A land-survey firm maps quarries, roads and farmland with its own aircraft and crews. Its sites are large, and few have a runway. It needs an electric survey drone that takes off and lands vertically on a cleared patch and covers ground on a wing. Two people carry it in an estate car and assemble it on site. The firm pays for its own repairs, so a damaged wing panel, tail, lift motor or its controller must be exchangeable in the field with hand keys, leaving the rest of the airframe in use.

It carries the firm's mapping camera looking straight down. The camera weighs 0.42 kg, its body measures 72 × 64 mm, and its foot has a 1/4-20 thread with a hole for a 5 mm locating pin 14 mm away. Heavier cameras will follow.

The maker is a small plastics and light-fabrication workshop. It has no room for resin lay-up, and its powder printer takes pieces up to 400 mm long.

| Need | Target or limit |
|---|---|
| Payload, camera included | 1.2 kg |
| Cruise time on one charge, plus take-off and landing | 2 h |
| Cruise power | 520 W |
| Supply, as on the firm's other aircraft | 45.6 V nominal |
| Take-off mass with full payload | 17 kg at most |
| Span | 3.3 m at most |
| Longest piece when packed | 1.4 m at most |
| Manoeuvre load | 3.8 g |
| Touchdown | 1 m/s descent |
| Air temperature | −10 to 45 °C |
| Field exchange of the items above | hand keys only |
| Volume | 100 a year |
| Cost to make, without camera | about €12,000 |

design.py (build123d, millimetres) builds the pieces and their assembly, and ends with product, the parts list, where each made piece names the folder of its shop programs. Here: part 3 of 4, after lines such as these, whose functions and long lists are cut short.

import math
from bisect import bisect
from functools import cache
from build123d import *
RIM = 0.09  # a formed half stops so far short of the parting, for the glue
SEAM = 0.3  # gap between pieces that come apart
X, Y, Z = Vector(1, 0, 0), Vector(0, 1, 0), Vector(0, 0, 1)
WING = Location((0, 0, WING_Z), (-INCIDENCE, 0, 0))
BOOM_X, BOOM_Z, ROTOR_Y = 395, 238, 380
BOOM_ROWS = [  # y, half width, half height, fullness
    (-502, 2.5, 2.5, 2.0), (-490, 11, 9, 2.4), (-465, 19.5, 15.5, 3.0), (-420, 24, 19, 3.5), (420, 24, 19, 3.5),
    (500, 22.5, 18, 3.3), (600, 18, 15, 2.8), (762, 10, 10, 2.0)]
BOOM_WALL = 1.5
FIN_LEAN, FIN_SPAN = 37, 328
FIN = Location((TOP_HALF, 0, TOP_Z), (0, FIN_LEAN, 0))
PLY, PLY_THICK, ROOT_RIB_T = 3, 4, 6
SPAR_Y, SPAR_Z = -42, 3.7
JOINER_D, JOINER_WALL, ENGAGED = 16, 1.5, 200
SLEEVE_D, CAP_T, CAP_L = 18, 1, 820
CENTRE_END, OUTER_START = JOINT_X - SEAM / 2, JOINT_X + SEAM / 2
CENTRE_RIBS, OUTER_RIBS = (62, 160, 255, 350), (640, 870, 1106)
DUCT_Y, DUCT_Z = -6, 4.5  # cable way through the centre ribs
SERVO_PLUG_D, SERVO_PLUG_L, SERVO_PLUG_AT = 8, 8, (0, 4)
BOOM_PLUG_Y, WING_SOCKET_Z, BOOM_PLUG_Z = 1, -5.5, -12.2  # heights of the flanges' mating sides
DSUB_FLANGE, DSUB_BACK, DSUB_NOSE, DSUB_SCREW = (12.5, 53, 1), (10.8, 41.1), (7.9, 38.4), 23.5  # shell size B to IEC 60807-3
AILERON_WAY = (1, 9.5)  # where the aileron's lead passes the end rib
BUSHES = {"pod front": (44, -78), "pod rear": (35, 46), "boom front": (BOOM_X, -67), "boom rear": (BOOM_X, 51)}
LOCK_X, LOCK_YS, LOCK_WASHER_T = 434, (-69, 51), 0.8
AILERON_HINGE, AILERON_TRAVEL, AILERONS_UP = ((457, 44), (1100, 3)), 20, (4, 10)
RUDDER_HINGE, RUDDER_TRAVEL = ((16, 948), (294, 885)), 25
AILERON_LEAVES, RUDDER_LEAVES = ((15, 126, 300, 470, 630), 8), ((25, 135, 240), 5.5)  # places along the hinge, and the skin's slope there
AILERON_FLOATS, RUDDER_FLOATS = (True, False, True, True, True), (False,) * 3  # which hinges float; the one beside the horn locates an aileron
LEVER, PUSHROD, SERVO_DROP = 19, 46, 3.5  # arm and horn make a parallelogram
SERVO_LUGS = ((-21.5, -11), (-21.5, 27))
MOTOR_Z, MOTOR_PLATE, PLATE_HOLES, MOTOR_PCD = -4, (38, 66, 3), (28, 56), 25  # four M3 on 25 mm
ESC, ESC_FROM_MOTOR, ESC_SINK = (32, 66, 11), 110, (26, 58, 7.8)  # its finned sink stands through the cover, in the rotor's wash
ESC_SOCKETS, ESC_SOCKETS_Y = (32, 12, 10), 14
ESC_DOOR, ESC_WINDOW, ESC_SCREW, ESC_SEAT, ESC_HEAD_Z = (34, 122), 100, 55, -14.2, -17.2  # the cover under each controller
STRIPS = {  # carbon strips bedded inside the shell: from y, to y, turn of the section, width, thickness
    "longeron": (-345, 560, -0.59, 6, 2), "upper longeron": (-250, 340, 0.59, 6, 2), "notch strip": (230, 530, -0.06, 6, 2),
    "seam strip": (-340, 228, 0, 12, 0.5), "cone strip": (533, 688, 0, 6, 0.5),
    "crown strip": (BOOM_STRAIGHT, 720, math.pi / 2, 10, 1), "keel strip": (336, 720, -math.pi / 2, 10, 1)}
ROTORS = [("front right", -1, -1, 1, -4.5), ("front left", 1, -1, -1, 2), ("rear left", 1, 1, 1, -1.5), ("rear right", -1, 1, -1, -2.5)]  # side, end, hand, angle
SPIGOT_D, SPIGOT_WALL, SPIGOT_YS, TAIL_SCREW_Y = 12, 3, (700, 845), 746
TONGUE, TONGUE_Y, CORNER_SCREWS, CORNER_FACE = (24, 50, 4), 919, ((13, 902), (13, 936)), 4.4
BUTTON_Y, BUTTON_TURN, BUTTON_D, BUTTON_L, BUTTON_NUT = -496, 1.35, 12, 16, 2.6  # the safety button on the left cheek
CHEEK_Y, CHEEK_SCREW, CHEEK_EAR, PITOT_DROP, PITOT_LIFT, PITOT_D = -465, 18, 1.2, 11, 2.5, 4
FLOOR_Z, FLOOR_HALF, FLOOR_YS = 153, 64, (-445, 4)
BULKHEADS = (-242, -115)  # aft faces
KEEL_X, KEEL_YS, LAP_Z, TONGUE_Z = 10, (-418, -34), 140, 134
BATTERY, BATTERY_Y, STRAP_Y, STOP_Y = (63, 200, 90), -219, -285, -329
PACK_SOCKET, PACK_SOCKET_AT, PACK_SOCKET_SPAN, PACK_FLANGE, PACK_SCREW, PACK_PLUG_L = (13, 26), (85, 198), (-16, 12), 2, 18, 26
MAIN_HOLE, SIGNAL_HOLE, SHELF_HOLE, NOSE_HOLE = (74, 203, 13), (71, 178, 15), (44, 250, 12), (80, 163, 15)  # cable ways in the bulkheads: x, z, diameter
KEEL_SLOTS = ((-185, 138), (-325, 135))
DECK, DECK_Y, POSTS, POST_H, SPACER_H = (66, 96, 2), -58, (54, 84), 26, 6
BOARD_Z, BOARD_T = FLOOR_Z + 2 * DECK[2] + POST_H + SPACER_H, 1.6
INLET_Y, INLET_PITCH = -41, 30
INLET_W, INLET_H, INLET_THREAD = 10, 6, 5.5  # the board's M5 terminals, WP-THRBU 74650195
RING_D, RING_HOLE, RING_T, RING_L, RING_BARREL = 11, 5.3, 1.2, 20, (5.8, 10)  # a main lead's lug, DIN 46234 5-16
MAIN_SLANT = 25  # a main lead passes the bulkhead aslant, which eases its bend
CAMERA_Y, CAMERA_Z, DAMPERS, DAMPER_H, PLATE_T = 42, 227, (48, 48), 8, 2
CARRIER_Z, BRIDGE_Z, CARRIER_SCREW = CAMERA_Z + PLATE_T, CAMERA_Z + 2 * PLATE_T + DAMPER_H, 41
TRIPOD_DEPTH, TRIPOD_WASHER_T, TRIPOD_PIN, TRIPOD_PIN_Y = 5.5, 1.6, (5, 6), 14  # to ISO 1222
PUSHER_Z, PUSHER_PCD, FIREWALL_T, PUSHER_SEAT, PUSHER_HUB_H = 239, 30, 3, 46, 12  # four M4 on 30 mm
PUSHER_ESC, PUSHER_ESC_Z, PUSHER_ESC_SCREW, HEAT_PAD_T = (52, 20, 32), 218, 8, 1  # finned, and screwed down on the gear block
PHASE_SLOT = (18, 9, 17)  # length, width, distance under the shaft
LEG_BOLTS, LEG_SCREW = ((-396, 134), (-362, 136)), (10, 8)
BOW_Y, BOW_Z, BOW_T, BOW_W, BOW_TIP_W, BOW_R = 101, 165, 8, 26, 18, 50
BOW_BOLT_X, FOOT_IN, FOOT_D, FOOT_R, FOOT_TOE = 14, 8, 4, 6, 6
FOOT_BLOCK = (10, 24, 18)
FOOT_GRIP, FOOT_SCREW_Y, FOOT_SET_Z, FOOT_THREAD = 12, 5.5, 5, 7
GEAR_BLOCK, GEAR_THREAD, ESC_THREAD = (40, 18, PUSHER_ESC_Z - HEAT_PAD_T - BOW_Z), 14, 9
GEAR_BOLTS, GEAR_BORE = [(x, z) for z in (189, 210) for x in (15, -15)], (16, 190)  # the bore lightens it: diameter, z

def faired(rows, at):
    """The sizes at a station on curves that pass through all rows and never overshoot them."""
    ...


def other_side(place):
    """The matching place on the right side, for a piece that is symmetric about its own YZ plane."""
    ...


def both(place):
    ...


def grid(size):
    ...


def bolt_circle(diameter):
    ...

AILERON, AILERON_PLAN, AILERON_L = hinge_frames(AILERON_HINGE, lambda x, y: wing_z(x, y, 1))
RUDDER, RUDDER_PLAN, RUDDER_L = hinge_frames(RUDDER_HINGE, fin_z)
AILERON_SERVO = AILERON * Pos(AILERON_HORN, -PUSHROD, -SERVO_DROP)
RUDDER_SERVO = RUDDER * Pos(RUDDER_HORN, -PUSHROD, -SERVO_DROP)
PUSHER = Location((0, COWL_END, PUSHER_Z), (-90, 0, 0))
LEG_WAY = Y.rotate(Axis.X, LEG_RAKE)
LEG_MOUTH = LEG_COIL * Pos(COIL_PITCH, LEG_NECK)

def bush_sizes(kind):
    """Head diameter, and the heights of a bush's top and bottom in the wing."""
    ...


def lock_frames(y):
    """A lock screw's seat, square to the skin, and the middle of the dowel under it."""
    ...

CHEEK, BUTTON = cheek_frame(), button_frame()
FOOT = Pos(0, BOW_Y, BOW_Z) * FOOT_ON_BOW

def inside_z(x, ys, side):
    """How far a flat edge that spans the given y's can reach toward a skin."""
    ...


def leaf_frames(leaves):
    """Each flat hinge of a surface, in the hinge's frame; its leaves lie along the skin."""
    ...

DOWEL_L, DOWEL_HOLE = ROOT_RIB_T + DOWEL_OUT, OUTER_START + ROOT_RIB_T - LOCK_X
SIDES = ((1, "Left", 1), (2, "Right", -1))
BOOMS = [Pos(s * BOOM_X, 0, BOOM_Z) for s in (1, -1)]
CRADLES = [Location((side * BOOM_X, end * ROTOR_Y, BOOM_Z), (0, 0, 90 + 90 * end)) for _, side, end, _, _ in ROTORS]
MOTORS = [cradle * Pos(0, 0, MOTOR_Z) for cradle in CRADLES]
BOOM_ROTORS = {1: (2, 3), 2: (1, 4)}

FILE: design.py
SURFACES = ("left aileron", "right aileron", "left ruddervator", "right ruddervator")
DEFLECTIONS = (*AILERONS_UP, 0, 0)
HINGES = [*both(WING * AILERON), *both(FIN * RUDDER)]
FLAPS = [hinge * Rot(angle, 0, 0) for hinge, angle in zip(HINGES, DEFLECTIONS)]
SHAFTS = [*both(WING * AILERON_SERVO), *both(FIN * RUDDER_SERVO)]
SERVOS = [shaft * Rot(0, turn, 0) for shaft, turn in zip(SHAFTS, (0, 180, 180, 0))]
ARMS = [shaft * Rot(angle, 0, 0) * Rot(0, 0, turn) for shaft, angle, turn in zip(SHAFTS, DEFLECTIONS, (0, 180, 180, 0))]
LUG_PLACES = [shaft * Pos(s * x, y) for shaft, s in zip(SHAFTS, (1, -1, -1, 1)) for x, y in SERVO_LUGS]
HORNS = [shaft * Pos(0, PUSHROD, SERVO_DROP) * Rot(angle, 0, 0) for shaft, angle in zip(SHAFTS, DEFLECTIONS)]
ROD_L, ROD_SLOPE = math.hypot(PUSHROD, SERVO_DROP), math.degrees(math.atan2(SERVO_DROP, PUSHROD))
RODS = [shaft * Rot(angle, 0, 0) * Pos(0, 0, -LEVER) * Rot(ROD_SLOPE - angle, 0, 0) for shaft, angle in zip(SHAFTS, DEFLECTIONS)]
CLEVISES = [place * end for place in RODS for end in (Pos(), Location((0, ROD_L, 0), (0, 0, 180)))]
ALONG_X, ALONG_Y, OVER = Rot(0, 90, 0), Rot(-90, 0, 0), Rot(180, 0, 0)
UPRIGHT, LENGTHWISE = Plane.XZ.location, Plane.YZ.location
POST_PLACES = [Pos(x, DECK_Y + y, FLOOR_Z + DECK[2]) for x, y in grid(POSTS)]
INLETS = both(Pos(INLET_PITCH / 2, DECK_Y + INLET_Y, BOARD_Z + BOARD_T) * Rot(0, 0, -90))
RINGS = [inlet * Pos(0, 0, INLET_H) for inlet in INLETS]
DAMPER_PLACES = [Pos(x, CAMERA_Y + y, CARRIER_Z + PLATE_T) for x, y in grid(DAMPERS)]
LEAVES = [[leaf if s > 0 else other_side(leaf) for leaf in leaf_frames(leaves)] for leaves in (AILERON_LEAVES, RUDDER_LEAVES) for s in (1, -1)]
FLOATS = [*AILERON_FLOATS * 2, *RUDDER_FLOATS * 2]
MOVING_LEAVES = [flap * leaf for flap, leaves in zip(FLAPS, LEAVES) for leaf in leaves]
CORNERS = [side for x, y in CORNER_SCREWS for side in both(FIN * Pos(x, y))]
LOCKS = [side for y in LOCK_YS for side in both(WING * lock_frames(y)[0])]
PITOT = CHEEK * Pos(0, -PITOT_DROP, PITOT_LIFT)
SERVO_PLUGS = [*both(WING * Pos(OUTER_START, *SERVO_PLUG_AT) * ALONG_X), *(boom * Pos(0, SPIGOT_YS[0]) * ALONG_Y for boom in BOOMS)]
FOOT_SOLE = FOOT * Pos(0, 0, -BOW_T - FOOT_BLOCK[2])
CONTROLLERS = [cradle * Pos(0, ESC_FROM_MOTOR) for cradle in CRADLES]
WING_SOCKETS = both(WING * Pos(BOOM_X, BOOM_PLUG_Y, WING_SOCKET_Z) * OVER)
BOOM_PLUGS = both(WING * Pos(BOOM_X, BOOM_PLUG_Y, BOOM_PLUG_Z))
PACK_SOCKETS = both(Pos(PACK_SOCKET_AT[0], BULKHEADS[0] - PLY_THICK, PACK_SOCKET_AT[1]))
SOCKET_BOLTS = [socket * Pos(0, PLY_THICK, e * PACK_SCREW) * ALONG_Y for socket in PACK_SOCKETS for e in (1, -1)]


def bush_places(kind, level):
    """Left and right, at a bush's top (1) or bottom (2)."""
    return both(WING * Pos(*BUSHES[kind], bush_sizes(kind)[level]))


def rib_places(x, thickness=PLY):
    return [WING * Pos(at, 0, 0) * LENGTHWISE for at in (x, -x - thickness)]


def strip_pair(name):
    """A straight strip lies on the boom's left side, and its twin, turned end for end, on the right."""
    return [Pos(), Location((0, sum(STRIPS[name][:2]), 0), (0, 0, 180))]

def cap_place(x0, side):
    """A spar cap lies between the webs, as near to its skin as a straight strip can."""
    edges = (SPAR_Y - SLEEVE_D / 2, SPAR_Y + SLEEVE_D / 2)
    z0, z1 = (inside_z(x, edges, side) for x in (x0, x0 + CAP_L))
    tilt = 0
    if x0 < 0:
        front, rear = (side * min(side * inside_z(x, [y], side) for x in (0, x0)) for y in edges)
        z0 = z1 = (front + rear) / 2
        tilt = math.degrees(math.atan2(rear - front, SLEEVE_D))
    return WING * Location((x0 + CAP_L / 2, SPAR_Y, (z0 + z1 - side * (CAP_T - RIM)) / 2), (tilt, math.degrees(math.atan2(z0 - z1, CAP_L)), 0))


# ---------------------------------------------------------------- product

def at(place, *spot):
    return list((place * Pos(*spot)).position)


def way(place, *direction):
    return list((place * Pos(*direction)).position - place.position)


def n(name, *numbers):
    return [f"{name}-{k}" for k in numbers]


def each(name, count, lot=1):
    """The copies of one lot, where a lot has count of them."""
    return n(name, *range(count * (lot - 1) + 1, count * lot + 1))


def put(copies, direction=None, travel=40, **more):
    step = {"put": [copies] if isinstance(copies, str) else copies, **more}
    return {**step, "from": list(direction), "travel": travel} if direction is not None else step


def group(name, *steps):
    return {"group": name, "steps": list(steps)}


def thread(male, d, start, end, pitch=None):
    return {"male": male, "d": d, "pitch": pitch or {2: 0.4, 3: 0.5, 4: 0.7, 5: 0.8, 6: 1, 8: 1.25}[d], "from": list(start), "to": list(end)}


GREY = "#c9cacb paint"
CENTRE_NOSE_RIBS, OUTER_NOSE_RIBS = ("Pod nose rib", "Third nose rib"), ("Inner nose rib", "Middle nose rib", "Outer nose rib")


def piece_list():
    def made(material, finish, *names):
        return {name: {"folder": name.lower().replace(" ", "_"), "material": material, "finish": finish} for name in names}

    def bought(what, finish, grams, *threads, **more):
        return {"bought": what, "finish": finish, "grams": grams, **({"threads": list(threads)} if threads else {}), **more}

    def handed(*names):
        return [f"{side} {name}" for name in names for side in ("Left", "Right")]

    def strip(kind):
        y0, y1, _, width, thickness = STRIPS[kind]
        return bought(f"pultruded carbon strip {width} x {thickness} x {y1 - y0}", "black plastic", round(0.00155 * width * thickness * (y1 - y0)), material="carbon fibre")

    lift = "brushless outrunner motor 52 x 33, 260 rpm/V, 45.6 V 1500 W"
    cruise = "brushless outrunner motor 44 x 42, 230 rpm/V, 45.6 V 1800 W"
    servo = "digital wing servo 30 x 10 x 35, 6 V 1.1 A, 1 N m, metal gears 300:1, potentiometer, with arm"
    pieces = {
        **made("PC", GREY, "Pod left", "Pod right", "Boom top", "Boom bottom", "Vent plate", "Centre upper skin", "Centre lower skin", *handed("upper skin", "lower skin")),
        **made("PA12", GREY, "Hatch", "Belly panel", "Tail cowl", "Root fairing", "Pitot mount", "Saddle", "Controller cover", "Tail top", "Rear bulkhead",
               *handed("wing tip", "inner aileron", "outer aileron", "wing cover", "fin", "ruddervator", "fin cover")),
        **made("PA12", "light grey plastic", "Wing seat", "Nose deck", "Belly strip", "Back strip", "Battery stop", "Tail socket", "Horn", "Front hardpoint", "Rear hardpoint",
               *handed("end rib", "servo bay")),
        **made("PA12", "black plastic", "Motor cradle"),  # dyed after printing
        **made("plywood", "plywood", "Front bulkhead", "Middle bulkhead", "Keel", "Floor", "Shelf", "Centre front web", "Centre rear web",
               "Outer front web", "Outer rear web", "Hinge spar", "Pod rib", "Second rib", "Third rib", "Boom rib", "Root rib", "Inner rib", "Middle rib", "Outer rib",
               *CENTRE_NOSE_RIBS, *OUTER_NOSE_RIBS),
        **made("phenolic laminate", "black plastic", "Motor plate", "Firewall", "Avionics deck", "Camera plate", "Camera carrier"),
        **made("aluminium 6061-T6", "aluminium", "Pod front bush", "Pod rear bush", "Boom front bush", "Boom rear bush", "Leg block", "Gear block"),
        **made("aluminium 6061-T6", "black paint", "Foot block"),
        **made("aluminium 7075-T6", "aluminium", "Joiner", "Dowel", "Tail spigot"),
        **made("aluminium 7075-T6", "black paint", "Gear bow"),
        **made("spring steel", "blackened steel", "Front leg", "Rear foot"),
        **made("FR4", "green plastic", "Power board"),
        "Lift motor base": bought(lift, "black paint", 35, *(thread(False, 3, (x, y, 0), (x, y, 5)) for x, y in bolt_circle(MOTOR_PCD)), material="aluminium"),
        "Lift motor stator": bought(lift, "copper", 120, material="copper"),
        "Lift motor bearing": bought(lift, "steel", 3, material="steel"),
        "Lift motor clip": bought(lift, "blackened steel", 0.3, material="steel"),
        "Lift motor bell": bought(lift, "black paint", 90, thread(True, 6, (0, 0, 65), (0, 0, 52)), material="steel"),
        "Pusher motor base": bought(cruise, "aluminium", 40, *(thread(False, 4, (x, y, 0), (x, y, 5)) for x, y in bolt_circle(PUSHER_PCD)), material="aluminium"),
        "Pusher motor stator": bought(cruise, "copper", 130, material="copper"),
        "Pusher motor bearing": bought(cruise, "steel", 4, material="steel"),
        "Pusher motor clip": bought(cruise, "blackened steel", 0.4, material="steel"),
        "Pusher motor bell": bought(cruise, "aluminium", 125, thread(True, 8, (0, 0, 71), (0, 0, 57)), material="steel"),
        "Propeller anticlockwise": bought("propeller 16 x 5.5 inch, anticlockwise", "#d0d0cc plastic", 46, material="PA6-GF30"),
        "Propeller clockwise": bought("propeller 16 x 5.5 inch, clockwise", "#d0d0cc plastic", 46, material="PA6-GF30"),
        "Pusher propeller": bought("pusher propeller 16 x 10 inch", "#bfc0c0 plastic", 52, material="PA6-GF30"),
        "Propeller washer": bought("propeller washer 6.2 x 18 x 2", "aluminium", 1.2, material="aluminium"),
        "Spinner nut": bought("pointed propeller lock nut M6 with a nylon ring", "black paint", 2.5, thread(False, 6, (0, 0, 0), (0, 0, 12)), material="aluminium"),
        "Lift controller": bought("brushless speed controller 60 A, 12 cells, with a finned heat sink", "black plastic", 74),
        "Pusher controller": bought("brushless speed controller 115 A, 12 cells, limited to 40 A, in a finned case", "black paint", 85),
        "Servo": bought(servo, "black paint", 26, material="aluminium"),
        "Servo arm": bought(servo, "black plastic", 2),
        "Clevis": bought("clevis M2", "black plastic", 0.4, thread(False, 2, (0, 18, 0), (0, 9.5, 0)), material="PA6"),
        "Clevis pin": bought("grooved pin 1.5 x 5", "steel", 0.1, material="stainless steel"),
        **{name: bought("pinned nylon flat hinge 12 x 24", "light grey plastic", 0.3, material="PA6") for name in ("Fixed leaf", "Moving leaf", "Floating leaf")},
        **{name: bought("carbon twill sheet 0.2, cut to shape at 45 degrees", "black plastic", grams, material="carbon fibre") for face in ("upper", "lower")
           for name, grams in ((f"Centre {face} liner", 58), *((name, 34) for name in handed(f"{face} liner")))},
        "Nose tube": bought("pultruded carbon tube 8 x 7 x 800", "black plastic", 15, material="carbon fibre"),
        "Spar cap": bought("pultruded carbon strip 18 x 1 x 820", "black plastic", 23, material="carbon fibre"),
        **{name: strip(kind) for kind in ("longeron", "notch strip", "cone strip") for name in handed(kind)},
        **{kind.capitalize(): strip(kind) for kind in ("upper longeron", "seam strip", "crown strip", "keel strip")},
        "Sleeve": bought("glass-epoxy tube 18 x 16.1 x 200", "#b9b98a plastic", 19, material="glass epoxy"),
        **{name: bought("epoxy resin thickened with cotton flock, 1.2 g/cm3", "#d8d2b8 plastic", grams, material="epoxy")
           for name, grams in (("Outer potting", 21), *((name, 27) for name in handed("centre potting")))},
        "Wing socket": bought("D-sub 9W4 socket, four 40 A contacts, 250 V", "zinc steel", 14),
        "Boom plug": bought("D-sub 9W4 plug, four 40 A contacts, 250 V", "zinc steel", 14),
        "Servo socket": bought("round blind-mating socket, 3 pins 3 A", "black plastic", 1),
        "Servo plug": bought("round blind-mating plug, 3 pins 3 A", "black plastic", 1),
        "Battery socket": bought("QS8 panel socket, 150 A 500 V", "black plastic", 18),
        "Battery plug": bought("QS8 anti-spark plug, 150 A 500 V", "black plastic", 18),
        "Battery": bought("semi-solid lithium pack 22.8 V 30 Ah with protection board, 125 A fuse, thermistor and pull loop", "#2c3540 plastic", 2500),
        "Battery strap": bought("hook-and-loop strap 20 x 500", "black fabric", 10, material="fabric"),
        "Hatch gasket": bought("self-adhesive closed-cell foam tape 2 x 2", "dark grey rubber", 0.5, material="foam"),
        "Seat gasket": bought("self-adhesive closed-cell foam 2 thick, cut to shape", "black rubber", 1, material="foam"),
        "Thermal pad": bought("self-adhesive thermal pad 40 x 18 x 1, 3 W/mK", "light grey rubber", 2, material="silicone"),
        "Damping pad": bought("self-adhesive damping foam 36 x 50 x 3", "black rubber", 1, material="foam"),
        "Autopilot": bought("autopilot 5 V 2.5 W, two inertial units, barometer, 11 outputs", "#d9662a plastic", 47),
        "Satellite receiver": bought("RTK GNSS receiver 5 V 1 W with aerial, compass and buzzer", "black plastic", 45),
        "Safety button": bought("sealed push button 12 mm with a ring lamp, 3.3 V 0.02 W", "black plastic", 5, thread(True, BUTTON_D, (0, 0, 0), (0, 0, -10), 0.75)),
        "Button nut": bought("panel nut M12 x 0.75", "zinc steel", 1, thread(False, BUTTON_D, (0, 0, 0), (0, 0, 2), 0.75), material="steel"),
        "Second satellite receiver": bought("GNSS receiver 5 V 0.5 W with aerial", "black plastic", 18),
        "Control receiver": bought("radio control receiver 2.4 GHz 5 V 0.5 W with aerial", "black plastic", 8),
        "Telemetry radio": bought("telemetry radio 900 MHz 5 V 4 W", "aluminium", 22),
        "Telemetry aerial": bought("self-adhesive flexible dipole aerial 900 MHz 72 x 10", "black plastic", 1),
        "Toe cap": bought("vinyl end cap 5 x 25", "black rubber", 0.5, material="rubber"),
        "Airspeed sensor": bought("differential pressure sensor 5 V 0.05 W", "dark grey plastic", 8),
        "Pitot": bought("pitot-static tube 4 x 66", "aluminium", 4, material="aluminium"),
        "Camera": bought("mapping camera 61 MP with 35 mm lens, 5 V 4 W", "black paint", 420, thread(False, 6.35, (0, 0, 0), (0, 0, -TRIPOD_DEPTH), 1.27), material="aluminium"),
        "Camera screw": bought("button head screw 1/4-20 x 5/16", "steel", 4, thread(True, 6.35, (0, 0, 0), (0, 0, -8), 1.27), material="steel"),
        "Damper": bought("silicone bobbin mount 8 x 8, M3 both ends", "#3a6fb0 rubber", 1.5, thread(False, 3, (0, 0, 0), (0, 0, DAMPER_H))),
        "Deck post": bought("hexagon spacer M3 x 26, male and female", "aluminium", 2, thread(True, 3, (0, 0, 0), (0, 0, -6)), thread(False, 3, (0, 0, POST_H), (0, 0, POST_H - 5)), material="aluminium"),
        "Board spacer": bought("hexagon spacer M3 x 6, male and female", "aluminium", 0.6, thread(True, 3, (0, 0, 0), (0, 0, -6)), thread(False, 3, (0, 0, SPACER_H), (0, 0, SPACER_H - 5)), material="aluminium"),
        "Main terminal": bought("solder terminal M5, WP-THRBU 74650195", "brass", 4, thread(False, 5, (0, 0, INLET_H), (0, 0, INLET_H - INLET_THREAD)), material="brass"),
        "Main lug": bought("tinned ring lug M5 for 16 mm2 to DIN 46234", "tin", 4, material="copper"),
        "Terminal lock washer": bought("lock washer M5 to DIN 127 B", "zinc steel", 0.4, material="steel"),
        "Floor nut": bought("knurled and flanged press-in nut M3 for plywood", "zinc steel", 0.5, thread(False, 3, (0, 0, -0.8), (0, 0, 2.8)), material="steel"),
        "Carrier nut": bought("knurled and flanged press-in nut M3 for laminate", "zinc steel", 0.4, thread(False, 3, (0, 0, -0.8), (0, 0, 1.8)), material="steel"),
        "Lock washer": bought("large washer M3 to ISO 7093", "steel", 0.3, material="stainless steel"),
        "Hatch screw": bought("wing screw M4 x 16", "steel", 4, thread(True, 4, (0, 0, 0), (0, 0, -16)), material="stainless steel"),
        # Every machine screw and spacer that has no lock nut is bought with a locking patch to DIN 267-28
        **{name: {"bought": what} for name, what in {
            "Pod bolt": "ISO7380 M5x25", "Boom front bolt": "ISO10642 M5x35", "Boom rear bolt": "ISO10642 M5x25", "Front lock screw": "ISO7380 M3x16",
            "Rear lock screw": "ISO7380 M3x10", "Tail screw": "ISO7380 M3x8", "Corner screw": "ISO7380 M3x14", "Corner nut": "ISO10511 M3",
            "Corner washer": "ISO7089 M3", "Motor screw": "ISO4762 M3x8", "Plate screw": "ISO7380 M3x8", "Cradle insert": "INSERT M3x5",
            "Saddle insert": "INSERT M5x10", "Seat insert": "INSERT M5x10", "Cowl insert": "INSERT M3x5", "Latch insert": "INSERT M4x8",
            "Cowl screw": "ISO7380 M3x8", "Pusher screw": "ISO7380 M4x8", "Pusher washer": "ISO7089 M8", "Pusher nut": "ISO7040 M8",
            "Cover screw": "ISO7045 M2x6", "Cover insert": "INSERT M2x3", "Horn screw": "ISO7045 M2x20", "Horn nut": "ISO4032 M2", "Pushrod": "ROD M2x24",
            "Connector screw": "TAPPING 2.9x9.5", "Pitot screw": "TAPPING 2.9x9.5", "Leg bolt": "ISO4762 M3x35", "Leg nut": "ISO10511 M3",
            "Leg washer": "ISO7089 M3", "Leg set screw": "ISO4026 M4x6", "Block bolt": "ISO7380 M4x16", "Block washer": "ISO7089 M4", "Bow bolt": "ISO4762 M5x20",
            "Foot screw": "ISO7380 M3x14", "Foot set screw": "ISO4026 M3x3", "Belly screw": "ISO7380 M3x8", "Board screw": "ISO7380 M3x6", "Damper screw": "ISO7380 M3x5",
            "Stop screw": "ISO4762 M3x8", "Controller screw": "ISO7380 M3x8", "Controller insert": "INSERT M3x5", "Socket bolt": "ISO7380 M3x12",
            "Socket washer": "ISO7089 M3", "Socket nut": "ISO10511 M3", "Belly insert": "INSERT M3x5", "Controller bolt": "ISO4762 M3x40",
            "Carrier screw": "ISO7380 M3x6", "Camera washer": "ISO7089 M6", "Camera pin": "ISO2338 5x6", "Key peg": "ISO2338 4x12",
            "Terminal washer": "ISO7089 M5", "Terminal screw": "ISO4762 M5x8"}.items()},
    }
    for name in ("Pod bolt", "Boom front bolt", "Boom rear bolt", "Front lock screw", "Rear lock screw", "Tail screw", "Corner screw", "Horn screw", "Belly screw",
                 "Bow bolt", "Foot screw", "Controller screw"):
        pieces[name].update(material="stainless steel", finish="stainless steel")
    spigot_hole = TAIL_SCREW_Y - SPIGOT_YS[0]
    pieces["Dowel"]["threads"] = [thread(False, 3, (-3, 0, DOWEL_HOLE), (3, 0, DOWEL_HOLE))]
    pieces["Tail spigot"]["threads"] = [thread(False, 3, (0, spigot_hole, 6), (0, spigot_hole, 3.7))]
    pieces["Foot block"]["threads"] = [*(thread(False, 3, (0, s * FOOT_SCREW_Y, FOOT_BLOCK[2]), (0, s * FOOT_SCREW_Y, FOOT_BLOCK[2] - FOOT_THREAD)) for s in (1, -1)),
                                       thread(False, 3, (FOOT_BLOCK[0] / 2, 0, FOOT_SET_Z), (-FOOT_BLOCK[0] / 2, 0, FOOT_SET_Z))]
    pieces["Leg block"]["threads"] = [thread(False, 4, at(LEG_MOUTH, 0, *LEG_SCREW), at(LEG_MOUTH, 0, LEG_SCREW[0], 0))]
    pieces["Gear block"]["threads"] = [*(thread(False, 5, (s * BOW_BOLT_X, 0, 0), (s * BOW_BOLT_X, 0, GEAR_THREAD)) for s in (1, -1)),
                                       *(thread(False, 3, (s * PUSHER_ESC_SCREW, 0, GEAR_BLOCK[2]), (s * PUSHER_ESC_SCREW, 0, GEAR_BLOCK[2] - ESC_THREAD)) for s in (1, -1)),
                                       *(thread(False, 4, (x, -9, z - BOW_Z), (x, 9, z - BOW_Z)) for x, z in GEAR_BOLTS)]
    return pieces


CENTRE_RIB_COPIES = [copy for name in ("Pod rib", "Second rib", "Third rib", "Boom rib") for copy in each(name, 2)]
CENTRE_NOSE_COPIES = [copy for name in CENTRE_NOSE_RIBS for copy in each(name, 2)]


def hinge_numbers(k):
    """The numbers of one surface's flat hinges."""
    first = sum(map(len, LEAVES[:k - 1])) + 1
    return range(first, first + len(LEAVES[k - 1]))


def moving_leaves(k):
    """The copies that are the moving halves of those hinges."""
    names = ["Floating leaf" if floating else "Moving leaf" for floating in FLOATS]
    return [f"{names[m - 1]}-{names[:m].count(names[m - 1])}" for m in hinge_numbers(k)]


def seam_strips(k):
    """The strips that back the two seams of a boom."""
    return [*each("Seam strip", 2, k), *(f"{side} {kind} strip-{k}" for _, side, _ in SIDES for kind in ("notch", "cone"))]


def join_list():
    joins = []

    def join(first, *others, how="glue"):
        joins.extend([first, other, how] for other in others)

    frames = ["Front bulkhead-1", "Middle bulkhead-1"]
    join("Pod left-1", "Pod right-1")
    for k, half in ((1, "Pod left-1"), (2, "Pod right-1")):
        join(half, *frames, "Rear bulkhead-1", "Wing seat-1", "Nose deck-1", f"Keel-{k}", "Hatch gasket-1", "Belly strip-1", "Back strip-1")
        join(f"Keel-{k}", *frames, "Floor-1", "Belly strip-1", "Leg block-1")
        join(f"Battery socket-{k}", f"Battery plug-{k}", how="press")  # its sprung contacts
    join("Back strip-1", *frames)
    join("Pod left-1", "Telemetry aerial-1")
    join("Front leg-1", "Toe cap-1")
    join("Floor-1", *frames)
    join("Floor-1", *each("Floor nut", 7), how="press")
    join("Shelf-1", *frames, "Second satellite receiver-1", "Control receiver-1")
    join("Wing seat-1", "Middle bulkhead-1", "Rear bulkhead-1", "Seat gasket-1")
    join("Wing seat-1", *each("Seat insert", 4), how="press")
    join("Nose deck-1", "Satellite receiver-1", "Airspeed sensor-1")
    join("Nose deck-1", "Latch insert-1", how="press")
    join("Pitot mount-1", "Pitot-1")
    join("Damping pad-1", "Avionics deck-1", "Autopilot-1")
    join("Avionics deck-1", "Telemetry radio-1")
    join("Power board-1", *each("Main terminal", 2), how="solder")
    join("Gear block-1", "Rear bulkhead-1", "Thermal pad-1")
    join("Rear bulkhead-1", *each("Belly insert", 2), how="press")
    join("Camera carrier-1", *each("Carrier nut", 2), how="press")
    join("Camera plate-1", "Camera pin-1")
    join("Tail cowl-1", "Firewall-1")
    join("Tail cowl-1", *each("Cowl insert", 2), how="press")
    join("Battery strap-1", "Floor-1", *each("Battery", 2), how="tie")  # closed by hook and loop
    webs = ["Centre front web-1", "Centre rear web-1"]
    join("Centre upper skin-1", "Centre lower skin-1", "Root fairing-1")
    for face, cap in (("upper", 5), ("lower", 6)):
        join(f"Centre {face} skin-1", f"Centre {face} liner-1")
        join(f"Centre {face} liner-1", *webs, f"Spar cap-{cap}", "Nose tube-3", *CENTRE_RIB_COPIES, *CENTRE_NOSE_COPIES, *each("Front hardpoint", 2), "Rear hardpoint-1",
             "Left end rib-1", "Right end rib-1")
    join("Nose tube-3", *CENTRE_NOSE_COPIES)
    join("Centre front web-1", *each("Front hardpoint", 2), *CENTRE_NOSE_COPIES)
    join("Centre rear web-1", *CENTRE_RIB_COPIES)
    join("Rear hardpoint-1", *each("Pod rib", 2), *each("Pod rear bush", 2))
    for spar in webs:
        join(spar, *n("Spar cap", 5, 6), *n("Sleeve", 1, 2), "Left end rib-1", "Right end rib-1")
    for k, side, _ in SIDES:
        webs = [f"Outer front web-{k}", f"Outer rear web-{k}"]
        ribs = [f"{name}-{k}" for name in ("Root rib", "Inner rib", "Middle rib", "Outer rib", "Hinge spar")]
        join(f"Front hardpoint-{k}", f"Pod front bush-{k}")
        join(f"{side} centre potting-1", f"Sleeve-{k}", "Centre front web-1", "Centre rear web-1", *n("Spar cap", 5, 6), f"{side} end rib-1")
        join(f"{side} end rib-1", f"Boom front bush-{k}", f"Boom rear bush-{k}", f"Sleeve-{k}", f"Servo socket-{k}")
        noses = [f"{name}-{k}" for name in OUTER_NOSE_RIBS]
        join(f"{side} upper skin-1", f"{side} lower skin-1")
        join(webs[1], *ribs[1:4])
        for first in (webs[0], f"Nose tube-{k}"):
            join(first, *noses)
        for face, cap in (("upper", k), ("lower", k + 2)):
            join(f"{side} {face} skin-1", f"{side} {face} liner-1", f"{side} wing tip-1")
            join(f"{side} {face} liner-1", *webs, *ribs, *noses, f"Spar cap-{cap}", f"Nose tube-{k}", f"{side} wing tip-1", f"{side} servo bay-1")
        for spar in webs:
            join(spar, *n("Spar cap", k, k + 2), f"Sleeve-{k + 2}", f"Root rib-{k}")
        join(f"Outer potting-{k}", f"Sleeve-{k + 2}", *webs, *n("Spar cap", k, k + 2), f"Root rib-{k}")
        join(f"Sleeve-{k + 2}", f"Joiner-{k}", f"Root rib-{k}")
        join(f"Root rib-{k}", *n("Dowel", k, k + 2), f"Servo plug-{k}")  # they cure with the panel plugged on, which lines them up
        aileron_hinges, tail_hinges = hinge_numbers(k), hinge_numbers(k + 2)
        for first in (f"Hinge spar-{k}", f"{side} upper liner-1"):
            join(first, *n("Fixed leaf", *aileron_hinges))
        join(f"{side} outer aileron-1", *moving_leaves(k)[3:])
        join(f"{side} inner aileron-1", f"{side} outer aileron-1", f"Horn-{k}", *moving_leaves(k)[:3])
        join(f"{side} ruddervator-1", f"Horn-{k + 2}", *moving_leaves(k + 2))
        join(f"{side} fin-1", f"Tail spigot-{k}", *n("Fixed leaf", *tail_hinges))
        join(f"{side} servo bay-1", *each("Cover insert", 2, k), how="press")
        join(f"{side} fin-1", *each("Cover insert", 2, k + 2), how="press")
        join(f"Tail spigot-{k}", f"Servo plug-{k + 2}")
        join(f"Tail socket-{k}", f"Servo socket-{k + 2}")
        join(f"Boom top-{k}", f"Boom bottom-{k}")
        for half in ("top", "bottom"):
            join(f"Boom {half}-{k}", f"Saddle-{k}", f"Tail socket-{k}", *n("Motor cradle", *BOOM_ROTORS[k]), *seam_strips(k))
        for first in (f"Boom bottom-{k}", f"Saddle-{k}", *n("Motor cradle", *BOOM_ROTORS[k])):
            join(first, f"Left longeron-{k}", f"Right longeron-{k}")
        join(f"Boom bottom-{k}", f"Keel strip-{k}")
        join(f"Boom top-{k}", f"Crown strip-{k}", *each("Upper longeron", 2, k), *each("Vent plate", 2, k))
        join(f"Tail socket-{k}", f"Keel strip-{k}", f"Crown strip-{k}")
        join(f"Saddle-{k}", *each("Upper longeron", 2, k), f"Key peg-{k}")
        join(f"Saddle-{k}", *each("Saddle insert", 2, k), how="press")
    for k in range(1, 5):
        join(f"Controller cover-{k}", f"Lift controller-{k}")
        join(f"Motor cradle-{k}", *each("Cradle insert", 4, k), *each("Controller insert", 2, k), how="press")
    for k in range(1, 9):
        join(f"Clevis-{k}", f"Clevis pin-{k}", how="press")
    for k in range(1, 5):  # one clevis is locked on the rod; the other, unpinned and turned, sets its length
        join(f"Pushrod-{k}", f"Clevis-{2 * k - 1}")
    return joins


PROPELLERS = ["Propeller anticlockwise-1", "Propeller clockwise-1", "Propeller anticlockwise-2", "Propeller clockwise-2"]


def mechanism():
    """Bodies, joints, loops and drives: five rotors, and four surfaces on parallelogram linkages."""
    bodies, joints, loops, drives = {"airframe": []}, [], [], []

    def hinge(name, copies, place, axis, on="airframe", **more):
        bodies[name] = copies
        joints.append({"name": name, "type": "hinge", "on": on, "moves": name, "at": at(place), "axis": way(place, *axis), **more})

    for k, (name, _, _, hand, _) in enumerate(ROTORS, 1):
        hinge(f"{name} rotor", [f"Lift motor bell-{k}", f"Lift motor clip-{k}", PROPELLERS[k - 1], f"Propeller washer-{k}", f"Spinner nut-{k}"], MOTORS[k - 1], (0, 0, hand))
        drives.append({"joint": f"{name} rotor", "by": [f"Lift motor stator-{k}", f"Lift motor bell-{k}"], "rated": 0.75, "peak": 1.5, "speed": 60000})
    hinge("pusher", ["Pusher motor bell-1", "Pusher motor clip-1", "Pusher propeller-1", "Pusher washer-1", "Pusher nut-1"], PUSHER, (0, 0, -1))
    drives.append({"joint": "pusher", "by": ["Pusher motor stator-1", "Pusher motor bell-1"], "rated": 0.9, "peak": 1.8, "speed": 54000})
    for k, name in enumerate(SURFACES, 1):
        side = name.split()[0].capitalize()
        travel, skins = (AILERON_TRAVEL, [f"{side} inner aileron-1", f"{side} outer aileron-1"]) if k < 3 else (RUDDER_TRAVEL, [f"{side} ruddervator-1"])
        hinge(name, [*skins, f"Horn-{k}", f"Horn screw-{k}", f"Horn nut-{k}", *moving_leaves(k)], HORNS[k - 1], (1, 0, 0),
              range=[-travel - DEFLECTIONS[k - 1], travel - DEFLECTIONS[k - 1]])
        hinge(f"{name} arm", [f"Servo arm-{k}"], SHAFTS[k - 1], (1, 0, 0))
        hinge(f"{name} rod", [f"Pushrod-{k}", *each("Clevis", 2, k), *each("Clevis pin", 2, k)], RODS[k - 1], (1, 0, 0), on=f"{name} arm")
        loops.append({"between": [f"{name} rod", name], "at": at(HORNS[k - 1], 0, 0, -LEVER), "axis": way(HORNS[k - 1], 1, 0, 0)})
        drives.append({"joint": name, "by": [f"Servo-{k}", f"Servo arm-{k}"], "rated": 0.6, "peak": 1.0, "speed": 400})
    return {"bodies": bodies, "joints": joints, "loops": loops, "drives": drives}


def motor_parts(name, k):
    return [*(f"{name} {part}-{k}" for part in ("base", "stator", "bell", "clip")), *each(f"{name} bearing", 2, k)]


def pod_order():
    cheek, button, up = way(CHEEK, 0, 0, 1), Vector(way(BUTTON, 0, 0, 1)), way(WING, 0, 0, 1)
    return [
        put("Keel-1"), put(["Front bulkhead-1", "Middle bulkhead-1"], Z), put("Keel-2", -Z), put("Floor-1", -Y, 460), put("Shelf-1", -Y, 140),
        put("Leg block-1", -Z), put(n("Leg washer", 1, 2), X), put(each("Leg bolt", 2), X), put(n("Leg washer", 3, 4), -X), put(each("Leg nut", 2), -X),
        put(each("Floor nut", 5), -Z), put(n("Floor nut", 6, 7), Z), put(each("Battery socket", 2), -Y),
        put(each("Socket bolt", 4), -Y), put(each("Socket washer", 4), Y), put(each("Socket nut", 4), Y),
        put("Wing seat-1", Z, 60), put(each("Seat insert", 4), up), put("Belly strip-1", -Z), put("Back strip-1", Z),
        group("gear frame", put("Rear bulkhead-1"), put(each("Belly insert", 2), -Z), put("Gear block-1", -Z, 60), put(each("Block washer", 4), -Y), put(each("Block bolt", 4), -Y)),
        put("@gear frame", -Z),
        group("left half", put("Pod left-1"), put("Safety button-1", button), put("Button nut-1", -button, 20), put("Telemetry aerial-1", -X)),
        put("@left half", X, 130), put("Nose deck-1", -X, 110), put("Pod right-1", -X, 130), put("Latch insert-1", Z),
        put(["Hatch gasket-1", "Seat gasket-1"], Z, 90),
        put("Front leg-1", -LEG_WAY, 60), put("Leg set screw-1", way(LEG_MOUTH, 0, 0, 1), 100), put("Toe cap-1", Y),
        put("Pitot-1", cheek), put("Pitot mount-1", cheek), put(each("Pitot screw", 2), cheek), put(["Satellite receiver-1", "Airspeed sensor-1"], Z, 90),
        put("Second satellite receiver-1", -Y, 140), put("Control receiver-1", -Y, 90),
        put("Avionics deck-1", Z, 130), put(each("Deck post", 4), Z, 140), put(["Damping pad-1", "Telemetry radio-1"], Z, 130), put("Autopilot-1", Z, 130),
        put("Avionics deck-2", Z, 110), put(each("Board spacer", 4), Z, 110),
        group("power board", put("Power board-1"), put(each("Main terminal", 2), Z)), put("@power board", Z, 100), put(each("Board screw", 4), Z, 100),
        put(each("Main lug", 2), Z), put(each("Terminal washer", 2), Z, 100), put(each("Terminal lock washer", 2), Z, 100), put(each("Terminal screw", 2), Z, 100),
        group("carrier", put("Camera carrier-1"), put(each("Carrier nut", 2), Z), put(each("Damper", 4), Z), put(each("Damper screw", 4), -Z)),
        put("@carrier", -Z, 110), put(each("Damper screw", 4, 2), Z), put("Gear bow-1", -Z), put(each("Bow bolt", 2), -Z),
        *(step for k, foot in enumerate(both(FOOT), 1) for step in (
            put(f"Foot block-{k}", way(foot, 0, 0, -1), 20), put(each("Foot screw", 2, k), way(foot, 0, 0, 1), 20),
            put(f"Rear foot-{k}", way(foot, 0, 0, -1), 20), put(f"Foot set screw-{k}", way(foot, SIDES[k - 1][2], 0, 0), 20))),
        put("Thermal pad-1", Z, 70), put("Pusher controller-1", Z, 70), put(each("Controller bolt", 2), Z, 50),
        group("cowl", put("Firewall-1"), put(motor_parts("Pusher motor", 1), Y), put(each("Pusher screw", 4), -Y), put("Tail cowl-1", -Y, 60), put(each("Cowl insert", 2), Z)),
        put("@cowl", Y), put(each("Cowl screw", 2), Z)]


def payload_order():
    """From below, on the finished aircraft."""
    return [group("camera", put("Camera plate-1"), put("Camera pin-1", -Z), put("Camera-1", -Z), put("Camera washer-1", Z), put("Camera screw-1", Z)),
            put("@camera", -Z, 110), put(each("Carrier screw", 2), -Z), put("Belly panel-1", -Z, 70), put(each("Belly screw", 4), -Z)]


def spar_order(name, front, rear, noses, nose_tube, ribs):
    """The ribs are tabbed into their webs, and each comb is laid on the lower skin."""
    up, aft = way(WING, 0, 0, 1), Vector(way(WING, 0, 1, 0))
    return [group(f"{name} front spar", put(front), put(noses, -aft), put(nose_tube, -aft)), put(f"@{name} front spar", up),
            group(f"{name} rear spar", put(rear), put(ribs, aft)), put(f"@{name} rear spar", up)]


def upper_skin_order(name):
    up = Vector(way(WING, 0, 0, 1))
    return [group(f"{name} upper shell", put(f"{name} upper skin-1"), put(f"{name} upper liner-1", -up)), put(f"@{name} upper shell", up)]


def centre_order():
    up = Vector(way(WING, 0, 0, 1))
    return group(
        "centre wing", put("Centre lower skin-1"), put("Centre lower liner-1", up), put(["Left end rib-1", "Right end rib-1"], up),
        *spar_order("centre", "Centre front web-1", "Centre rear web-1", CENTRE_NOSE_COPIES, "Nose tube-3", CENTRE_RIB_COPIES),
        put("Spar cap-6", up), *(step for k, _, s in SIDES for step in (put(f"Sleeve-{k}", X * s, ENGAGED + 10), put(f"Servo socket-{k}", X * s))),
        put(["Left centre potting-1", "Right centre potting-1"], in_place="poured"), put("Spar cap-5", up), put([*each("Front hardpoint", 2), "Rear hardpoint-1"], up),
        put(each("Wing socket", 2), -up), put(each("Connector screw", 4), -up), *upper_skin_order("Centre"),
        put([c for kind in BUSHES for c in each(f"{kind.capitalize()} bush", 2)], up), put("Root fairing-1", up))


def linkage_order(k, cover):
    down, along, across = way(SHAFTS[k - 1], 0, 0, -1), Vector(way(RODS[k - 1], 0, 1, 0)), way(SHAFTS[k - 1], 1, 0, 0)
    return [put(each("Cover insert", 2, k), down), put([f"Servo-{k}", f"Servo arm-{k}"], down),
            group(f"pushrod {k}", put(f"Pushrod-{k}"), put(f"Clevis-{2 * k - 1}", -along, 15), put(f"Clevis-{2 * k}", along, 15)),
            put(f"@pushrod {k}", down, 20), put(each("Clevis pin", 2, k), across, 8), put(cover, down), put(each("Cover screw", 2, k), down)]


def horn_order(k):
    up = Vector(way(HORNS[k - 1], 0, 0, 1))
    return [put(f"Horn-{k}", -up), put(f"Horn screw-{k}", up), put(f"Horn nut-{k}", -up)]


def hinge_order(k):
    return [put([f"Fixed leaf-{m}", leaf], way(FLAPS[k - 1] * LEAVES[k - 1][0], 0, -1, 0), 20) for m, leaf in zip(hinge_numbers(k), moving_leaves(k))]


def panel_order(k, side, s):
    up, aft, outward = way(WING, 0, 0, 1), way(HINGES[k - 1] * LEAVES[k - 1][0], 0, 1, 0), Vector(way(HINGES[k - 1], s, 0, 0))
    ribs, noses = ([f"{name}-{k}" for name in names] for names in (("Inner rib", "Middle rib", "Outer rib"), OUTER_NOSE_RIBS))
    return group(
        f"{side} panel", put(f"{side} lower skin-1"), put(f"{side} lower liner-1", up),
        *spar_order(side, f"Outer front web-{k}", f"Outer rear web-{k}", noses, f"Nose tube-{k}", ribs), put(f"Spar cap-{k + 2}", up),
        put(f"Sleeve-{k + 2}", up), put(f"Outer potting-{k}", in_place="poured"), put(f"Spar cap-{k}", up), put(f"Root rib-{k}", X * -s), put(n("Dowel", k, k + 2), X * s, 28),
        put(f"Hinge spar-{k}", up), put(f"{side} servo bay-1", up), put(f"{side} wing tip-1", up), *upper_skin_order(side), put(f"Joiner-{k}", X * -s, ENGAGED + 10),
        group(f"{side} aileron", put(f"{side} inner aileron-1"), put(f"{side} outer aileron-1", outward, 20), *horn_order(k), *hinge_order(k)),
        put(f"@{side} aileron", aft, 70), *linkage_order(k, f"{side} wing cover-1"), put(f"Servo plug-{k}", X * -s))


def boom_order(k, side):
    up, rotors = Vector(way(WING, 0, 0, 1)), BOOM_ROTORS[k]
    return group(
        f"{side} boom", put(f"Boom bottom-{k}"), put([f"Keel strip-{k}", f"Left longeron-{k}", f"Right longeron-{k}"], Z), put(seam_strips(k), Z), put(n("Motor cradle", *rotors), Z),
        put([c for r in rotors for c in each("Cradle insert", 4, r)], Z), put([c for r in rotors for c in each("Controller insert", 2, r)], -Z),
        group(f"{side} saddle", put(f"Saddle-{k}"), put(each("Saddle insert", 2, k), up), put(f"Key peg-{k}", up), put(f"Boom plug-{k}", up), put(each("Connector screw", 2, k + 2), up)),
        put(f"@{side} saddle", Z), put(f"Tail socket-{k}", Z), put(f"Servo socket-{k + 2}", Y, 80),
        group(f"{side} boom top", put(f"Boom top-{k}"), put([f"Crown strip-{k}", *each("Upper longeron", 2, k)], -Z), put(each("Vent plate", 2, k), Z)),
        put(f"@{side} boom top", Z, 50),
        *(step for r in rotors for step in (
            group(f"lift motor {r}", put(f"Motor plate-{r}"), put(motor_parts("Lift motor", r), Z), put(each("Motor screw", 4, r), -Z)),
            put(f"@lift motor {r}", Z), put(each("Plate screw", 4, r), Z, 50),
            group(f"controller {r}", put(f"Controller cover-{r}"), put(f"Lift controller-{r}", Z)), put(f"@controller {r}", -Z), put(each("Controller screw", 2, r), -Z))))


def tail_order():
    steps = [put("Tail top-1")]
    for k, side, s in SIDES:
        hinge, face = HINGES[k + 1], Vector(way(both(FIN)[k - 1], 0, 0, 1))
        steps += [
            group(f"{side} fin", put(f"{side} fin-1"), put(f"Tail spigot-{k}", -Y, 90),
                  group(f"{side} ruddervator", put(f"{side} ruddervator-1"), *horn_order(k + 2), *hinge_order(k + 2)),
                  put(f"@{side} ruddervator", way(hinge * LEAVES[k + 1][0], 0, 1, 0), 60), *linkage_order(k + 2, f"{side} fin cover-1"), put(f"Servo plug-{k + 2}", -Y)),
            put(f"@{side} fin", way(both(FIN)[k - 1], s, 0, 0)), put(n("Corner washer", k, k + 2), face),
            put(n("Corner screw", k, k + 2), face), put(n("Corner nut", k, k + 2), -face, 12)]
    return group("tail", *steps)


def assembly_order():
    up = Vector(way(WING, 0, 0, 1))
    steps = [*pod_order(), centre_order(), put("@centre wing", up, 60), put(each("Pod bolt", 4), up)]
    for k, side, _ in SIDES:
        steps += [boom_order(k, side), put(f"@{side} boom", -up), put([f"Boom front bolt-{k}", f"Boom rear bolt-{k}"], up)]
    steps += [tail_order(), put("@tail", Y, 80), put(each("Tail screw", 2), Z)]
    for k, side, s in SIDES:
        steps += [panel_order(k, side, s), put(f"@{side} panel", X * s, ENGAGED + 20)]
        for number, screw in ((k, "Front"), (k + 2, "Rear")):
            steps += [put(copy, way(LOCKS[number - 1], 0, 0, 1)) for copy in (f"Lock washer-{number}", f"{screw} lock screw-{k}")]
    return steps + [
        *payload_order(), *(put(f"Battery-{k}", path=[[0, -137, 0], [0, 0, 130]]) for k in (1, 2)), put("Battery strap-1", in_place="tied"),
        put("Battery stop-1", path=[[0, -30, 0], [0, 0, 120]]), put("Stop screw-1", Z, 120),
        put(PROPELLERS, Z), put(each("Propeller washer", 4), Z), put(each("Spinner nut", 4), Z),
        put("Pusher propeller-1", Y), put("Pusher washer-1", Y), put("Pusher nut-1", Y), put(each("Battery plug", 2), -Y, 16),
        put("Hatch-1", path=[[0, -4.5, 0], [0, 0, 80]]), put("Hatch screw-1", Z)]


# Rails
#   BAT, VBUS   two 22.8 V packs in series, each with its 125 A fuse: 45.6 V; 12 A in cruise, 60 A in hover, 100 A in transition; by J1 and J2 to the shunt
#   VM1 to VM4  one lift motor each, 33 A at most, behind its own 40 A fuse: J21 to J24; a fault takes out that motor only
#   VM5         the pusher, 40 A, behind a 50 A fuse: J25
#   +6VL, +6VR  U20 and U30, 3 A each behind its own fuse and surge limiter: one side's two servos of 1.1 A at stall
#   +5V         U10, 3 A behind its own fuse and surge limiter: autopilot with receivers, radio and airspeed sensor 1.5 A, camera 0.8 A
#   BACKUP      both servo rails through diodes: the autopilot's second supply
# Drives and sensors
#   lift motors     Lift controllers by the phase leads; signals M1 to M4 from J5 and J6, by the wing and boom harnesses
#   pusher motor    Pusher controller by its phase leads; signal M5 from J9
#   servos          J5 and J6, by the wing harness to the ailerons and on through the boom to the ruddervators
#   camera          J10: supply, trigger and exposure mark
#   autopilot       J7 takes its outputs, J8 feeds it and reports current and voltage, J12 is its second feed, on the only five-way plug
#   satellite and control receivers, telemetry radio, airspeed sensor: each on its own port of the autopilot
# Stop: the safety button outside the nose, or the kill switch on the transmitter, takes the signal from all five controllers;
# either battery plug breaks the whole supply.

SIGNAL_COLOURS = ("white", "yellow", "green", "blue", "orange", "violet", "grey", "brown")
SUPPLY_NETS = ("BAT", "VM", "+5V", "+6V", "BACKUP")
SERVO_AMPS, LIFT_AMPS, PUSHER_AMPS, MAIN_AMPS = 1.1, 33, 40, 100
PHASE_AMPS = 21  # of a lift motor at its rated torque
BOOM_CONTACTS = {"front": ("A1", "A2"), "signals": ("1", "2", "3", "4", "5"), "rear": ("A3", "A4")}  # the same on the wing's socket and the boom's plug
WING_HOLDS = {"inner": ("Pod rib", CENTRE_RIBS[0] + ROOT_RIB_T / 2), "outer": ("Boom rib", CENTRE_RIBS[3] + PLY / 2)}
WORLD = Location()


def end(copy, by, spot, out, row=Z, frame=WORLD, **more):
    return {"on": copy, "by": by, "at": at(frame, *spot), "out": way(frame, *out), "row": way(frame, *row), **more}


def on_board(reference, **more):
    return {"board": "Power board-1", "ref": reference, **more}


def outlet(motor, **more):
    return on_board(f"J{20 + motor}", amps=60, mm2=4, keyed="by the length of its leads", **more)


def stuck(copy, spot, along, frame=WORLD, by="glue"):
    """A bead of soft silicone that also lines the hole it lies in; it is cut to change the lead"""
    return {"by": by, "on": copy, "at": at(frame, *spot), "along": way(frame, *along)}


def via(frame, *stations, **cover):
    """A run whose points are given in a frame."""
    return {"via": [at(frame, *item) if isinstance(item, tuple) else item for item in stations], **cover}


def wire(net, first, second, size, amps=0.01):
    colour = "black" if net == "GND" else "red" if net.startswith(SUPPLY_NETS) else SIGNAL_COLOURS[int(first.split(".")[1]) % len(SIGNAL_COLOURS)]
    return [net, first, second, f"{size} silicone {colour}", amps]


def straight(nets, size, amps, first="a", second="b"):
    """Wires from pin to like pin; the current is that of the supply wires and phases."""
    loaded = ("GND", "MID", "PHASE", *SUPPLY_NETS)
    return [wire(net, f"{first}.{k}", f"{second}.{k}", size, amps if net.startswith(loaded) else 0.01) for k, net in enumerate(nets.split(), 1)]


def harness(name, after, ends, holds, runs, wires):
    return {"name": name, "after": after, "ends": ends, "holds": holds, "runs": runs, "wires": wires}

def supply_harnesses():
    """The heavy leads are soldered to the sockets on the open frame, and their lugs are screwed to the board from above."""
    (x, z), face, front, pitch = PACK_SOCKET_AT, BULKHEADS[0] - PLY_THICK, BATTERY_Y - BATTERY[1] / 2, PACK_SOCKET[1] / 2
    hole_x, hole_z, _ = MAIN_HOLE
    rear = lambda k, s, up: end(f"Battery socket-{k}", "solder", (s * x, face + PACK_SOCKET_SPAN[1], z + up * pitch / 2), Y)
    made = []
    for (k, side, s), nets, pole in zip(SIDES, ("MID BAT", "GND MID"), ("BAT", "GND")):
        made += [
            harness(f"{side} pack leads", f"Battery plug-{k}",
                    {"a": end(f"Battery-{k}", "lead", (s * (BATTERY[0] + 1) / 2, front, z), -Y, Z * s, pitch=pitch),
                     "b": end(f"Battery socket-{k}", "solder", (s * x, face + PACK_SOCKET_SPAN[0] - PACK_PLUG_L, z), -Y, Z * s, drawn=f"Battery plug-{k}", pitch=pitch)}, {},
                    [via(WORLD, "a", 125, (s * 58, front - 28, z), (s * x, front, z), "b")],
                    [[net, f"a.{pin}", f"b.{pin}", f"16 mm2 silicone {colour}", MAIN_AMPS] for net, pin, colour in zip(nets.split(), (1, 2), ("black", "red"))]),
            harness(f"{side} main lead", "Socket nut-1",
                    {"a": end(f"Main terminal-{k}", "ring M5", (0, RING_L, RING_T + RING_BARREL[0] / 2), Y, Z, RINGS[k - 1], drawn=f"Main lug-{k}", after=f"Main lug-{k}"),
                     "b": rear(k, s, 1)},
                    {"wall": stuck("Middle bulkhead-1", (s * hole_x, BULKHEADS[1] - 2, hole_z - 2), -Y.rotate(Axis.Z, s * MAIN_SLANT))},
                    [via(WORLD, "a", 47, "wall", 125, "b")], straight(pole, "16 mm2", MAIN_AMPS))]
    keels = {side: stuck(f"Keel-{k}", (s * (KEEL_X + PLY / 2), *KEEL_SLOTS[0]), -X) for k, side, s in SIDES}
    link = harness("Series link", "Socket nut-1", {"a": rear(1, 1, -1), "b": rear(2, -1, -1)}, keels,
                   [via(WORLD, "a", 135, (80, -192, 165), (55, -185, 142), "Left", 2 * KEEL_X + PLY, "Right", 135, (-55, -185, 142), (-80, -192, 165), "b")], straight("MID", "16 mm2", MAIN_AMPS))
    return [*made, link]


def pusher_harnesses():
    bridge, face = BRIDGE_Z + PLATE_T + 4.4, BOW_Y - PUSHER_ESC[1] / 2
    feed = harness("Pusher feed", "Pusher controller-1",
                   {"power": outlet(5), "signal": on_board("J9"), "b": end("Pusher controller-1", "lead", (0, face, bridge), -Y, X, pitch=5)},
                   {"front": stuck("Wing seat-1", (0, 22, bridge), Y)},
                   [via(WORLD, "power", 61, (0, -10, 238), "front", 72, "b"), via(WORLD, "signal", 95, (-8, -28, 226), (0, -10, 246), "front")],
                   [wire("GND", "power.1", "b.2", "4 mm2", PUSHER_AMPS), wire("VM5", "power.2", "b.3", "4 mm2", PUSHER_AMPS),
                    wire("M5", "signal.1", "b.1", "AWG26"), wire("GND", "signal.2", "b.4", "AWG26")])
    phases = harness("Pusher phases", "Controller bolt-1",
                     {"a": end("Pusher controller-1", "bullet", (0, face + PUSHER_ESC[1], 232), Y, X, pitch=7, mm2=6, amps=100),  # 5.5 mm gold bullets
                      "b": end("Pusher motor base-1", "lead", (0, PHASE_SLOT[2], 0), -Z, X, PUSHER, pitch=5)}, {},
                     [via(WORLD, "a", 88, (14, 138, 232), (0, 142, 218), (-12, 150, 228), "b")], straight("PHASE5U PHASE5V PHASE5W", "4 mm2", PUSHER_AMPS))
    return [feed, phases]


def side_harnesses(k, side, s):
    """From the board through the centre wing and the boom to the motors and servos of one side; a service loop lets the wing be held clear to plug it in."""
    boom, fin, (front, rear) = BOOMS[k - 1], both(FIN)[k - 1], BOOM_ROTORS[k]
    aileron_net, tail_net, rail, plug = f"AIL_{side[0]}", f"TAIL_{side[0]}", f"+6V{side[0]}", WING * Pos(s * BOOM_X, BOOM_PLUG_Y)
    contact = dict(zip((f"M{front}", f"M{rear}", tail_net, rail, "GND"), BOOM_CONTACTS["signals"]))
    in_ribs = lambda y: {name: stuck(f"{rib}-{k}", (s * x, y, DUCT_Z), X * s, WING) for name, (rib, x) in WING_HOLDS.items()}
    in_boom = lambda x, y, d: stuck(f"Boom bottom-{k}", (x, y, BOOM_WALL + 0.2 + d / 2 - faired(BOOM_ROWS, y)[1]), Y * math.copysign(1, y), boom)
    servo_wires = lambda net, pins, to: [wire(name, pin, f"{to}.{m}", "AWG24", amps)
                                         for m, (name, pin, amps) in enumerate(zip((net, rail, "GND"), pins.split(), (0.01, SERVO_AMPS, SERVO_AMPS)), 1)]

    def cups(copy, kind, spot, out, row, pitch, **more):
        names = BOOM_CONTACTS[kind]
        pins = {name: at(plug, *(Vector(spot) + row * pitch * (m - (len(names) - 1) / 2))) for m, name in enumerate(names)}
        return end(f"{copy}-{k}", "solder", spot, out, row, plug, pins=pins, **more)

    def controller(r, by, x, e, **more):
        spot = (x, ESC_SOCKETS_Y + e * ESC_SOCKETS[1] / 2, ESC_SEAT + ESC[2] + ESC_SOCKETS[2] / 2)
        return end(f"Lift controller-{r}", by, spot, Y * e, X, CONTROLLERS[r - 1], **more)

    in_wing = lambda kind, y, pitch: cups("Wing socket", kind, (-s * DSUB_BACK[0] / 2, y, 2.5), X * -s, Y, pitch)
    under_plug = lambda kind, spot, out, pitch: cups("Boom plug", kind, spot, out, X, pitch, after=f"Boom plug-{k}")
    made = [
        harness(f"{side} wing signals", "Connector screw-1",
                {"a": on_board(f"J{k + 4}", after="@centre wing", keyed="red sleeve on the left, green on the right"), "b": in_wing("signals", 0, 1.6),
                 "c": end(f"Servo socket-{k}", "solder", (0, 0, -10 - SEAM), -Z, Y, SERVO_PLUGS[k - 1], pitch=1.6)},
                in_ribs(DUCT_Y),
                [via(WING, "a", 205, (s * 13, -40, -40), (s * 8, -68, -32), (s * 8, -50, -18), (s * 12, -18, -12), (s * 28, DUCT_Y, 2), "inner", 288, "outer", 40, "b", cover="braid"),
                 via(WING, "outer", 90, (s * BOOM_X, *AILERON_WAY), (s * (BOOM_X + 10), *AILERON_WAY), "c", cover="twisted")],
                [*(wire(net, f"a.{pin}", f"b.{contact[net]}", "AWG24", SERVO_AMPS if pin > 4 else 0.01) for net, pin in zip(contact, (1, 2, 4, 5, 6))),
                 *servo_wires(aileron_net, "a.3 a.5 a.6", "c")]),
        harness(f"{side} boom signals", f"Servo socket-{k + 2}",
                {"a": under_plug("signals", (0, 0, BOOM_PLUG_Z - 16), -Z, 1.6),
                 "splice": {"by": "splice", "at": at(boom, 9, 36, -12), "along": list(Y)},
                 "front": controller(front, "JST PA 2", -10, 1), "rear": controller(rear, "JST PA 2", -10, 1),
                 "tail": end(f"Servo socket-{k + 2}", "solder", (0, 0, -10 - SEAM), -Z, X, SERVO_PLUGS[k + 1], pitch=1.6)},
                {"fork": {"at": at(boom, 9, 12, -12), "along": list(Y)}, "fore": in_boom(-9, -158, 2.6), "aft": in_boom(9, 130, 4),
                 "beside": stuck(f"Left notch strip-{k}", (18.7, 270, -2), Y, boom), "cone": stuck(f"Keel strip-{k}", (0, 545, -12.4), Y, boom),
                 "under": stuck(f"Motor cradle-{rear}", (0, ROTOR_Y + 20, -13.3), Y, boom)},
                [via(boom, "a", 21, "fork", 25, "splice", 100, "aft", cover="twisted"), via(boom, "fork", 177, (-9, -40, -10), (-10, -70, -10), "fore", 105, (-16, -200, 4), "front", cover="twisted"),
                 via(boom, "aft", 130, (10, 180, 8), "rear", cover="twisted"),
                 via(boom, "aft", 146, "beside", 145, (18, 318, -2), (4, 338, -5), "under", 149, "cone", 149, "tail", cover="twisted")],
                [wire("GND", f"a.{contact['GND']}", "splice.1", "AWG24", SERVO_AMPS),
                 *(made for name, r in (("front", front), ("rear", rear)) for made in (
                     wire(f"M{r}", f"a.{contact[f'M{r}']}", f"{name}.1", "AWG24"), wire("GND", "splice.1", f"{name}.2", "AWG24"))),
                 *servo_wires(tail_net, f"a.{contact[tail_net]} a.{contact[rail]} splice.1", "tail")]),
        harness(f"{side} aileron lead", f"Servo-{k}",
                {"a": end(f"Servo-{k}", "lead", (-39, 8, 0), -X, Y, SERVOS[k - 1], pitch=1.4), "b": end(f"Servo plug-{k}", "solder", (0, 0, 8), Z, Y, SERVO_PLUGS[k - 1], pitch=1.6)},
                {}, [via(WING, "a", 108, (s * 500, -16, 4), (s * 478, 22, 4), "b", cover="twisted")], servo_wires(aileron_net, "a.1 a.2 a.3", "b")),
        harness(f"{side} ruddervator lead", f"Servo plug-{k + 2}",
                {"a": end(f"Servo-{k + 2}", "lead", (-39, 8, 0), -X, Y, SERVOS[k + 1], pitch=1.4), "b": end(f"Servo plug-{k + 2}", "solder", (0, 0, 8), Z, X, SERVO_PLUGS[k + 1], pitch=1.6)},
                {}, [via(fin, "a", 185, (s * 316, 856, 0), (s * FIN_SPAN, 842, 0), "b", cover="twisted")], servo_wires(tail_net, "a.1 a.2 a.3", "b"))]
    for name, r, e, loop in (("front", front, -1, [(s * 22, -92, -22), (s * 14, -70, -16), (s * 20, -42, -24)]), ("rear", rear, 1, [(s * 36, -48, -24), (s * 46, -58, -44), (s * 44, -28, -42), (s * 22, -4, -22)])):
        (minus, plus), duct = BOOM_CONTACTS[name], DUCT_Y + e * 10
        pair = lambda first, second: [wire("GND", first[0], second[0], "AWG12", LIFT_AMPS), wire(f"VM{r}", first[1], second[1], "AWG12", LIFT_AMPS)]
        made += [
            harness(f"{side} {name} wing feed", "Connector screw-1", {"a": outlet(r, after="@centre wing"), "b": in_wing(name, e * 13, 6.9)}, in_ribs(duct),
                    [via(WING, "a", 200, *loop, (s * 28, duct - e * 3, 1), "inner", 288, "outer", 40, "b")], pair(("a.1", "a.2"), (f"b.{minus}", f"b.{plus}"))),
            harness(f"{side} {name} boom feed", f"Servo socket-{k + 2}",
                    {"a": under_plug(name, (0, e * DSUB_BACK[1] / 2, -25.5), Y * e, 5), "b": controller(r, "XT60", 6, 1, amps=60)}, {"floor": in_boom(0, e * 100, 7.8)},
                    [via(boom, "a", 85, (0, e * 55, -3), "floor", 150, (-e * 12, e * 150, 4), (-e * 4, e * 190, 6), "b")], pair((f"a.{minus}", f"a.{plus}"), ("b.1", "b.2"))),
            harness(f"{side} {name} phases", f"@lift motor {r}",
                    {"a": controller(r, "bullet", 0, -1, pitch=6), "b": end(f"Lift motor base-{r}", "lead", (0, 20, 3.2), Y, X, MOTORS[r - 1], pitch=3.8)}, {},
                    [via(CRADLES[r - 1], "a", 104, (11, 84, 6), (-11, 58, 6), (0, 36, 0), "b")], straight(f"PHASE{r}U PHASE{r}V PHASE{r}W", "AWG14", PHASE_AMPS))]
    return made
